**Kick-off: 96-well flat-bottom microplate for light-emitting assays**

Assay labs need a single-use plate for samples that give off faint light, read from above. It is filled by pipette, sealed or left open, and moved by hand or robot. We want as much of each well's light as possible to reach the reader, and little of its neighbour's.

**Fixed by existing equipment (ANSI/SLAS 1 to 4)**
- Footprint 127.76 x 85.48 mm, ±0.25, corners about R3.2; height 14.35 ±0.25 mm.
- Foot flange 2.41 ±0.38 mm high, with a ledge of at least 1.27 mm.
- Wells 8 x 12 at 9 mm pitch, centred.
- Some robots squeeze the long sides with 20 N. Others centre the plate with right-angled vee fingers, tip radius 1 mm, standing 4 mm out from their pads, two to a side, 27 mm either side of the centrelines.

**Targets**
- At least 330 µL to the brim; normal fill up to 300 µL.
- A stray drop on top must not run into the next well.
- Takes adhesive film up to 121 x 79 mm, pressed on with 40 N.
- Stacks on its own kind, bare or sealed, shifting no more than 0.6 mm off centre, and lifts off freely.
- Corner A1 can be told by touch and by a sensor.
- Survives spinning at 800 g with 300 µL a well, standing on its foot on a flat carrier.
- At most 55 g empty.
- -20 to 50 °C; water, buffers and brief contact with ethanol.

**Business**
- 500,000 a year, at no more than €0.60 each at the works, tool included.
- The maker is a plastics moulder with one press free for 3,500 hours a year and no assembly cell. Their trimming cutter leaves a stub of up to 0.9 mm.

**Design reasoning**

**What decides the plate**

The outside and the well grid are fixed. What remains is the inside of a box 14.35 mm high, and three demands shape it.

- Spinning is the worst load. Plate and liquid weigh 47 + 96 x 0.3 = 76 g, so 800 g gives 0.076 x 800 x 9.81 = about 595 N, carried only at the foot.
- Stacking, film and vee fingers all compete for the same few millimetres at the edge.
- €0.60 leaves no room for a second piece or a costly resin.

**Light, liquid and resin**

1. **One piece.** A well frame with a bonded floor would allow a clear bottom, but reading is from above. It would add a joint that can leak and a step for which the moulder has no cell. One shot forms everything.

2. **White polystyrene, medical grade.** White walls scatter light up to the reader; black would absorb it, and clear would pass it to the neighbours. Cyclic olefin at roughly €15/kg would cost 0.047 x 15 = €0.70 in resin alone, over the whole budget. Polypropylene is cheap but shrinks about 1.5%, against 0.5%, so the length moves 1.9 mm instead of 0.6 and is harder to hold to ±0.25. Polystyrene bears water and brief ethanol.

3. **Round wells, 6.9 mm at the mouth and 10.8 deep.** Square wells would hold more, but liquid creeps up their corners. With 1.5° of taper the floor is 6.3 mm across, and the volume is π x 10.8/3 x (3.45² + 3.45 x 3.17 + 3.17²) = 372 µL, or 371 with the floor's edge rounded. About 9.5 mm of depth would just reach 330 µL; the rest keeps a 300 µL fill away from the brim.

4. **Free-standing rims.** Each well ends in a chimney 8.3 mm outside, so 0.7 mm of air separates neighbouring rims. All rims lie in one plane at 14.35 mm, and film seals each separately. After a 0.1 mm edge break the flat land is 0.5 mm wide. Even 40 N on a single rim gives 40/11.9 mm² = 3.4 MPa.

**A well field that is light but spans the plate**

5. **Pockets between the wells.** A solid block would be simpler steel, but the 77 star-shaped pockets save about 23 mm² x 8.3 mm x 77 x 1.05 g/cm³ = 15 g. Filled in, the plate would weigh 62 g and miss the 55 g limit. They also catch stray drops and put air between diagonal neighbours.

6. **Webs and one floor sheet.** A 1.2 mm sheet forms the floors of wells and pockets. Webs join neighbouring chimneys, 0.8 mm thick at the top and 1.5 at the foot. The inner ones stop 2.5 mm below the rims, so they make no bridge for liquid.
   - Midway across the plate, the spin moment is 595 x (84/4 - 72/8) = 7,100 N·mm.
   - The sheet alone has a section modulus of 100 x 1.2²/6 = 24 mm³, which would mean about 300 MPa.
   - With twelve webs 8.3 mm high it is about 680 mm³, and the tension is about 10 MPa.

7. **28 ribs to the skirt.** They tie the ends of columns 2 to 11 and rows C to F to the skirt, and hand the field's load to the foot. They are 0.9 to 1.2 mm thick, with 1.3 mm radii at the wells and a heel sweeping down to the foot, because polystyrene crazes at sharp corners.

**The edge: foot, stack and fingers**

8. **A recess over a lip.** Flat plates resting on each other's rims would slide. Instead, a 1 mm step inside the flange drops over a lip round the deck below.
   - The flange wall is 1.6 mm, which leaves a recess of 124.56 x 82.28 mm. The skirt, 124.3 x 82 mm at the resting plane and drafted 1°, has 0.36 mm of play a side at the lip. Towards a chamfered corner the two directions add up to 0.36 x 1.41 = 0.51 mm. A 1.5 mm wall would leave 0.46 a side and 0.65 diagonally, over the 0.6 allowed.
   - A 0.3 mm chamfer at the mouth and a 0.3 mm round on the lip guide it in.
   - The upper floor sheet stays at least 1.1 mm above the lower rims.

9. **Eight vee notches.** Each is 3.3 mm deep to its sharp corner and 3.0 to its 0.75 mm root radius. The 1 mm finger tip therefore seats on the flanks, with 0.1 mm free at the root. A notch confined to the 1.7 mm ledge would leave about 1.5 mm of straight flank; this one leaves 3.3.

10. **Making notches and stacking agree.** The notch flanks reach the resting plane, so the lip is broken by a 6.8 mm gap at each notch. The flanks stand in the gaps, 0.1 mm above the deck. A 2 mm recess would drive them 0.9 mm into it. The notch roots are arched 1 mm high to clear the film below.

11. **A1.** The skirt's other three corners are chamfered 7.2 mm; A1 is only rounded. The flange keeps four round corners, so nests still locate it.

**What the mould asks**

- One cavity is enough: 500,000 x 20 s = 2,800 hours a year.
- Straight pull, parted at the flange's foot, with no undercuts. Draft is 0.5° on the free chimneys and at least 1° elsewhere.
- Most walls are 0.7 to 1.5 mm, so that the plate cools evenly.
- The moving half carries 96 polished well pins and 77 pocket cores. The plate shrinks onto them and is ejected at pockets and deck, never on a rim.
- The fixed half forms the underside and holds the sprue.
- The edge gate, 4 x 1.2 mm, enters the rear flange in a relief 7 mm wide and 0.8 deep. The foot is cut away 1 mm high beneath it, so no burr reaches the resting plane.
- Behind the relief the ledge would be only 0.9 mm wide. The skirt, inner face included, therefore steps in by 0.4 mm over a width of 8, and the lip is broken for 9 mm above the step.
- Nothing is bought in except resin, white masterbatch and bags.

**From press to bag**

1. Blend resin and masterbatch.
2. Mould and eject.
3. Trim the gate and cool the plate flat.
4. Check flatness, flash and pinholes.
5. Stack with A1 aligned, and bag.

**Check against the brief**

| Target | Verdict |
|---|---|
| Footprint | Met: 127.76 x 85.48; 85.58 over a 0.9 mm gate stub |
| Corners, height | Met: R3.2; 14.35 |
| Flange height | Met: 2.5 |
| Ledge 1.27 | Met along the plain flange: 1.7, of which 1.3 is flat inside the rounded edge; met at the gate relief: 0.9 + 0.4 = 1.3; missed at the eight notches, which break it. The vee fingers need these breaks: does any of your equipment bear on the ledge there? |
| Well grid | Met: 8 x 12 at 9 mm, centred |
| 330 µL | Met: 371 |
| Light returned, crosstalk | To be tested; on the line of centres the webs leave white plastic, not air, between wells |
| Stray drops | To be tested |
| Film, 40 N | Size met: 121 x 79 covers the rims' 107.3 x 71.3 and fits the 123 x 81 kept clear in the recess of a plate stacked on top; 3.4 MPa on one rim; seal to be tested |
| Stacking | Shift of 0.6 mm: met, 0.36 along the length and width and 0.51 diagonally. Lifts off freely: no catch, but with 0.36 of play a side it has to be tried with slightly warped plates |
| 20 N squeeze | To be tested; on one 8 mm bay between ribs, a strip 8 mm high sees about 10 MPa |
| Vee fingers | Met: seat on the flanks at ±27 mm |
| A1 | Met: the only unchamfered corner |
| 800 g spin | To be tested; peak tension estimated at 15 MPa, against crazing at 20 to 25 |
| 55 g | Met: 47 |
| Temperature, liquids | Suited by material; to be tested |
| Press hours, no assembly | Met: 2,800 hours at 20 s a shot, one piece |
| €0.60 | Not costed; one piece, cheap resin and one cavity serve it, but resin, press time and each plate's share of the tool have to be priced before release |

**Weak spots I accept**

- Above about 1000 g the plate needs a mat under its floor sheet.
- The pocket cores end in steel only 0.6 to 0.8 mm thick, the tool's most fragile part.
- Slight sink may show on the skirt behind the ribs.
- On another make of plate, without gaps in its lip, the notch flanks stand on top and the stack does not nest.

We need your answer about the ledge at the notches before we release the plate for tooling. If any of your equipment bears on it there, ledge and notches have to be worked out together; the model that follows has no ledge across them.

design.py (build123d, millimetres) builds the pieces and their assembly, and ends with product, the parts list, where each made piece names the folder of its shop programs. Its other words: bodies: what moves as one, the first standing still; order: each copy with the way it comes from, and how far; carries: the load of its use; yearly: how many are made in a year; spec: the ratings, loads, sizes and flows of such a product.

FILE: design.py
from math import radians, sqrt, tan

from build123d import *


# Flange: the outside sizes of ANSI/SLAS 1 and the short flange of ANSI/SLAS 3, but broken by the notches
LENGTH, WIDTH, CORNER_R = 127.76, 85.48, 3.2
FLANGE_H, FLANGE_EDGE_R = 2.5, 0.4
FLANGE_T, RECESS_H = 1.6, 1  # its wall round the stacking recess
LEAD_IN = 0.3  # at the recess's mouth; with the round of the lip below it leads in by 0.6
FILM_L, FILM_W = 123, 81  # kept clear in the recess for a sealing film of 122 x 80 and the stack's play
RELIEF_W, RELIEF_DEPTH = 7, 0.8  # sinks the gate into the rear flange, away from the walls of a nest
STEP_W, STEP_DEPTH = 8, 0.4  # behind the relief the skirt steps in, which leaves a ledge of 1.3
FOOT_GAP = 7.5  # under the gate, so that no burr reaches the resting plane

# Skirt, deck and lip; the skirt's plan is that at the resting plane
HEIGHT = 14.35  # ANSI/SLAS 2, to the rims and the lip
SKIRT_L, SKIRT_W, SKIRT_R = 124.3, 82, 1.5
CHAMFER = 7.2  # at H1, H12 and A12; the round corner marks A1
LIP_H, LIP_GAP, LIP_R = 1.1, 6.8, 0.3
DECK_Z = HEIGHT - LIP_H
WALL, INSIDE_R, COVE_R = 1.2, 0.8, 0.4  # of skirt and deck
DRAFT, FINE_DRAFT, LIP_DRAFT = 1, 0.5, 5

NOTCH_AT, NOTCH_DEPTH, NOTCH_R, NOTCH_EDGE_R = 27, 3.3, 0.75, 1.5
NOTCH_FOOT_T = 0.7  # their flanks where they stand in the stacking recess

# Wells: ANSI/SLAS 4, centred, so that A1 lies 14.38 and 11.24 from the edges
COLUMNS, ROWS, PITCH = 12, 8, 9
FIELD_L, FIELD_W = (COLUMNS - 1) * PITCH, (ROWS - 1) * PITCH
CHIMNEY_D, MOUTH_D, RIM_BREAK = 8.3, 6.9, 0.1
WELL_DEPTH, WELL_DRAFT, FLOOR_R = 10.8, 1.5, 0.3  # 370 microlitres to the brim
FLOOR_Z = HEIGHT - WELL_DEPTH
UNDERSIDE_Z = FLOOR_Z - WALL  # one sheet forms the floors of wells and pockets
WEB_DROP = 2.5  # webs link the chimneys and end below the rims
WEB_R, WEB_FOOT_R = 0.4, 0.3  # of their hollow sides, which leave them 0.8 thick at the top and 1.5 at the foot
WEB_Z = HEIGHT - WEB_DROP
ROOT_R = CHIMNEY_D / 2 + WEB_DROP * tan(radians(FINE_DRAFT))  # a chimney's radius at the webs

# Under the deck, in plan at the resting plane: the outer wells, and ribs to both ends of the middle columns and rows
OUTER_D, VALLEY_R = 8.2, 0.7
RIB_COLUMNS, RIB_ROWS, RIB_T, RIB_R = 10, 4, 0.8, 1.3
HEEL, HEEL_DRAFT, HEEL_R = 0.6, 72, 6  # at the skirt each rib sweeps down to the recess

STANDING = (Align.CENTER, Align.CENTER, Align.MIN)
WELLS = GridLocations(PITCH, PITCH, COLUMNS, ROWS).locations
# The middle of each notch on the flange's edge, with y pointing into the plate
NOTCHES = [
    Rot(Z=turn) * Pos(side * NOTCH_AT, -across / 2)
    for turn, across in ((0, WIDTH), (90, LENGTH), (180, WIDTH), (270, LENGTH))
    for side in (-1, 1)
]
RELIEF = Pos(Y=WIDTH / 2)


def drafted(plan, start, end, angle):
    """A plan extruded from one height to another; its walls lean in on the way, or out if the angle is negative."""
    with BuildPart() as prism:
        extrude(Pos(Z=start) * plan, end - start, dir=(0, 0, 1))
        neutral = Plane((0, 0, start), z_dir=(0, 0, end - start))
        draft(prism.faces().filter_by(Axis.Z, reverse=True), neutral, angle)
    return prism.part


def skirt_plan(inset, radius):
    """The skirt's outline with its three chamfers, set in by inset."""
    with BuildSketch() as plan:
        Rectangle(SKIRT_L, SKIRT_W)
        chamfer([v for v in plan.vertices() if v.X > 0 or v.Y < 0], CHAMFER)
        offset(amount=-inset, kind=Kind.INTERSECTION)
        fillet(plan.vertices(), radius)
    return plan.sketch


def vee(wall):
    """A notch in plan, grown by a wall behind it."""
    depth = NOTCH_DEPTH + wall * sqrt(2)
    with BuildSketch() as plan:
        Polygon((0, depth), (-2 * depth, -depth), (2 * depth, -depth), align=None)
        fillet(plan.vertices().sort_by(Axis.Y)[-1], NOTCH_R + wall)
    return plan.sketch


def notch_prisms(wall):
    """The eight vees, which lean in with the skirt."""
    prism = drafted(vee(wall), 0, HEIGHT, -DRAFT)
    return [place * prism for place in NOTCHES]


def notched(plan, height):
    """A drafted block on that plan, with the notches cut through it and their edges blended."""
    with BuildPart() as block:
        add(drafted(plan, 0, height, DRAFT))
        add(notch_prisms(0), mode=Mode.SUBTRACT)
        upright = block.edges(Select.LAST).filter_by(lambda e: abs(e.tangent_at().Z) > 0.9)
        fillet([e for e in upright if not e.is_interior], NOTCH_EDGE_R)
    return block.part


def pocket():
    """The star-shaped hollow between four chimneys; its round ends leave the webs."""
    with BuildPart() as hollow:
        for z, end_r in ((WEB_Z, WEB_R), (FLOOR_Z, WEB_FOOT_R)):
            with BuildSketch(Plane.XY.offset(z)):
                Rectangle(PITCH, PITCH)
                with GridLocations(PITCH, PITCH, 2, 2):
                    Circle(ROOT_R + (WEB_Z - z) * tan(radians(DRAFT)) + end_r, mode=Mode.SUBTRACT)
                offset(amount=end_r)
        loft(ruled=True)
    return hollow.part


def chimney():
    """The part of a well that stands free above the webs."""
    with BuildPart() as post:
        with Locations((0, 0, WEB_Z)):
            Cone(ROOT_R, CHIMNEY_D / 2, WEB_DROP, align=STANDING)
    return post.part


def bore():
    """The inside of a well, with its flat floor."""
    with BuildPart() as pin:
        with Locations((0, 0, FLOOR_Z)):
            Cone(MOUTH_D / 2 - WELL_DEPTH * tan(radians(WELL_DRAFT)), MOUTH_D / 2, WELL_DEPTH, align=STANDING)
        fillet(pin.edges().sort_by(Axis.Z)[0], FLOOR_R)
    return pin.part


def bays():
    """The hollows between skirt, well field and ribs; the ribs carry the field in a centrifuge, so every corner is round."""
    with BuildSketch() as field:
        Rectangle(FIELD_L, FIELD_W)
        with Locations(WELLS):
            Circle(OUTER_D / 2 + VALLEY_R)
        offset(amount=-VALLEY_R)
    with BuildSketch() as ribs:
        with GridLocations(PITCH, 0, RIB_COLUMNS, 1):
            Rectangle(RIB_T, WIDTH)
        with GridLocations(0, PITCH, 1, RIB_ROWS):
            Rectangle(LENGTH, RIB_T)
    with BuildSketch() as plan:
        add(skirt_plan(WALL, INSIDE_R))
        # The skirt keeps its thickness behind each notch
        with Locations(NOTCHES):
            add(vee(WALL), mode=Mode.SUBTRACT)
        fillet(plan.vertices(Select.LAST), INSIDE_R)
        # Likewise behind its step at the gate, from rib to rib
        with Locations(RELIEF):
            Rectangle(PITCH, WIDTH - SKIRT_W + 2 * (WALL + STEP_DEPTH), mode=Mode.SUBTRACT)
        add(field.sketch, mode=Mode.SUBTRACT)
        add(ribs.sketch, mode=Mode.SUBTRACT)
        for on_well, radius in ((False, INSIDE_R), (True, RIB_R)):
            fillet([v for v in plan.vertices() if ribs.sketch.is_inside(v) and field.sketch.is_inside(v) == on_well], radius)
    with BuildPart() as hollows:
        add([drafted(bay, 0, DECK_Z - WALL, DRAFT) for bay in plan.faces()])
        fillet(hollows.edges().group_by(Axis.Z)[-1], COVE_R)
    return hollows.part


def underside_room():
    """All the hollow under the plate"""
    with BuildPart() as room:
        # Stacking recess: its ceiling rests on the lip of the plate below, or on that plate's film
        with BuildSketch(mode=Mode.PRIVATE) as recess:
            RectangleRounded(LENGTH - 2 * FLANGE_T, WIDTH - 2 * FLANGE_T, CORNER_R - FLANGE_T)
        add(drafted(recess.sketch, 0, RECESS_H, DRAFT))
        fillet(room.edges().group_by(Axis.Z)[-1], LIP_R)
        add(drafted(offset(recess.sketch, LEAD_IN, mode=Mode.PRIVATE), 0, 2 * LEAD_IN, 45))
        # The notches' flanks stand in the gaps of that lip; their roots are arched to clear the film
        add(notch_prisms(NOTCH_FOOT_T), mode=Mode.SUBTRACT)
        with BuildSketch(mode=Mode.PRIVATE) as film:
            RectangleRounded(FILM_L, FILM_W, INSIDE_R)
        with BuildPart() as clearance:
            add(drafted(film.sketch, 0, RECESS_H, LIP_DRAFT))
            fillet(clearance.edges().group_by(Axis.Z)[-1], COVE_R)
        # Gap in the foot, under the gate
        with BuildSketch(mode=Mode.PRIVATE) as gap:
            Rectangle(FOOT_GAP, 3 * FLANGE_T)
        add(RELIEF * drafted(gap.sketch, 0, RECESS_H, LIP_DRAFT))
        # Clearance under the floor sheet and the ribs
        add(drafted(skirt_plan(WALL + HEEL, HEEL_R), RECESS_H, UNDERSIDE_Z, HEEL_DRAFT))
        fillet(room.edges().group_by(Axis.Z)[-1], HEEL_R)
        add(bays())
    return room.part


def upper_form():
    """The plate's outside and its wells, still solid underneath."""
    with BuildPart() as plate:
        # Flange, with the gate's relief, and skirt
        with BuildSketch(mode=Mode.PRIVATE) as footprint:
            RectangleRounded(LENGTH, WIDTH, CORNER_R)
        add(notched(footprint.sketch, FLANGE_H))
        fillet(plate.edges().group_by(Axis.Z)[-1], FLANGE_EDGE_R)
        with BuildSketch(mode=Mode.PRIVATE) as relief:
            RectangleRounded(RELIEF_W, 2 * RELIEF_DEPTH, COVE_R)
        add(RELIEF * drafted(relief.sketch, 0, FLANGE_H, -DRAFT), mode=Mode.SUBTRACT)
        with BuildSketch(mode=Mode.PRIVATE) as step:
            RectangleRounded(STEP_W, WIDTH - SKIRT_W + 2 * STEP_DEPTH, INSIDE_R)
        with BuildPart() as skirt:
            add(notched(skirt_plan(0, SKIRT_R), HEIGHT))
            add(RELIEF * drafted(step.sketch, 0, HEIGHT, -DRAFT), mode=Mode.SUBTRACT)
        # Deck, sunk inside a lip that is broken at each notch and above the gate
        with BuildSketch(mode=Mode.PRIVATE) as deck:
            add(skirt_plan(WALL, INSIDE_R))
            with Locations(NOTCHES):
                Rectangle(LIP_GAP, 4 * NOTCH_DEPTH)
            with Locations(RELIEF):
                Rectangle(PITCH, 4 * NOTCH_DEPTH)
        add(drafted(deck.sketch, HEIGHT, DECK_Z, LIP_DRAFT), mode=Mode.SUBTRACT)
        fillet(plate.edges().group_by(Axis.Z)[-1], LIP_R)
        # Within the well field the deck drops to the webs
        with BuildSketch(mode=Mode.PRIVATE) as basin:
            Rectangle(FIELD_L, FIELD_W)
        add(drafted(basin.sketch, DECK_Z, WEB_Z, DRAFT), mode=Mode.SUBTRACT)
        with GridLocations(PITCH, PITCH, COLUMNS - 1, ROWS - 1):
            add(pocket(), mode=Mode.SUBTRACT)
        # Wells; their flat rims take the sealing film
        with Locations(WELLS):
            add(chimney())
            add(bore(), mode=Mode.SUBTRACT)
        rims = plate.faces().group_by(Axis.Z)[-1].filter_by(lambda face: bool(face.inner_wires()))
        chamfer(rims.edges(), RIM_BREAK)
    return plate.part


def make_plate():
    with BuildPart() as plate:
        add(upper_form())
        add(underside_room(), mode=Mode.SUBTRACT)
    return plate.part


if __name__ == "__main__":
    assembly = Compound(children=[
        Location() * make_plate(),  # Plate-1
    ])

GRAMS = 47
WEIGHT = round(GRAMS * 9.81 / 1000, 2)  # N, empty
GRIP_AT = [0, -SKIRT_W / 2, HEIGHT / 2]  # the long side, between its notches
A1 = [-FIELD_L / 2, FIELD_W / 2]

product = {
    "name": "96-well flat-bottom microplate, white, 370 microlitres",
    "yearly": 500000,
    # The resin is dosed with a titanium dioxide masterbatch, which makes it white and opaque right through
    "pieces": {"Plate": {"folder": "plate", "material": "PS medical", "finish": "white plastic"}},
    "bodies": {"plate": ["Plate-1"]},
    "order": [{"put": ["Plate-1"]}],
    "carries": [{"on": ["Plate-1"], "newtons": 50}],  # film pressed on, or a stack of filled plates
    "spec": {
        "size": [LENGTH, WIDTH, HEIGHT],
        "grams": GRAMS,
        # The SBS base is unbroken; this one has its sizes, with eight notches
        "mates": [["Plate-1", "SBS plate"], ["Plate-1", "SBS top"], ["Plate-1", "wells 96"], ["Plate-1", "pitch 9"]],
        "wetted": ["Plate-1"],
        "meets": ["water", "ethanol"],  # ethanol in brief contact only
        "range_c": [-20, 60],
        "rcf": 1000,  # with 300 microlitres a well, standing on its flange; faster runs take a mat under the floor sheet
        "loads": [{"on": "Plate-1", "newtons": 26, "way": [0, 1, 0], "at": GRIP_AT}],  # a gripper's squeeze
        "acts": [
            {"act": "plate grip", "mate": "gripper", "grip": "Plate-1", "at": GRIP_AT, "by": ["finger pads on the skirt"],
             "from": 0, "to": 1.5, "curve": [[0, 0], [1, 0], [1.5, 15]], "source": "estimated from usual values"},
            {"act": "lift", "mate": "bench", "grip": "Plate-1", "at": GRIP_AT, "by": ["weight"],  # off a stack likewise: the recess is free
             "from": 0, "to": 20, "curve": [[0, 0], [0.1, WEIGHT], [20, WEIGHT]], "source": "worked"},
            {"act": "plate in nest", "mate": "SBS nest", "grip": "Plate-1", "at": GRIP_AT, "by": ["the nest's spring clip", "the nest's floor"],
             "from": 0, "to": 5, "curve": [[0, -WEIGHT], [2.5, -WEIGHT], [3.2, 3], [4, 1.5], [4.9, 1.5], [5, 5]], "source": "estimated from usual values"},
            {"act": "lower tips into the wells", "mate": "tip 200", "hold": "Plate-1", "at": [*A1, HEIGHT], "by": ["the well's floor"],
             "from": 0, "to": WELL_DEPTH, "curve": [[0, 0], [WELL_DEPTH - 0.1, 0], [WELL_DEPTH, 1]], "source": "travel worked, force estimated"},
            {"act": "plate lid", "mate": "SBS lid", "hold": "Plate-1", "at": [0, -SKIRT_W / 2, HEIGHT], "by": ["the lid's weight"],  # lifting it off
             "from": 0, "to": 6.5, "curve": [[0, 0], [0.1, 0.2], [6.5, 0.2]], "source": "worked"},
            {"act": "press film on", "mate": "sealing film", "hold": "Plate-1", "at": [*A1, HEIGHT], "by": ["paddle on the rims"],
             "from": 0, "to": 120, "curve": [[0, 0], [5, 15], [115, 15], [120, 0]], "source": "estimated"},
            {"act": "seal peel", "mate": "sealing film", "hold": "Plate-1", "at": [*A1, HEIGHT], "by": ["adhesive"],
             "from": 0, "to": 120, "curve": [[0, 0], [5, 12], [15, 7], [115, 7], [120, 0]], "source": "estimated from usual values"},
        ],
    },
}
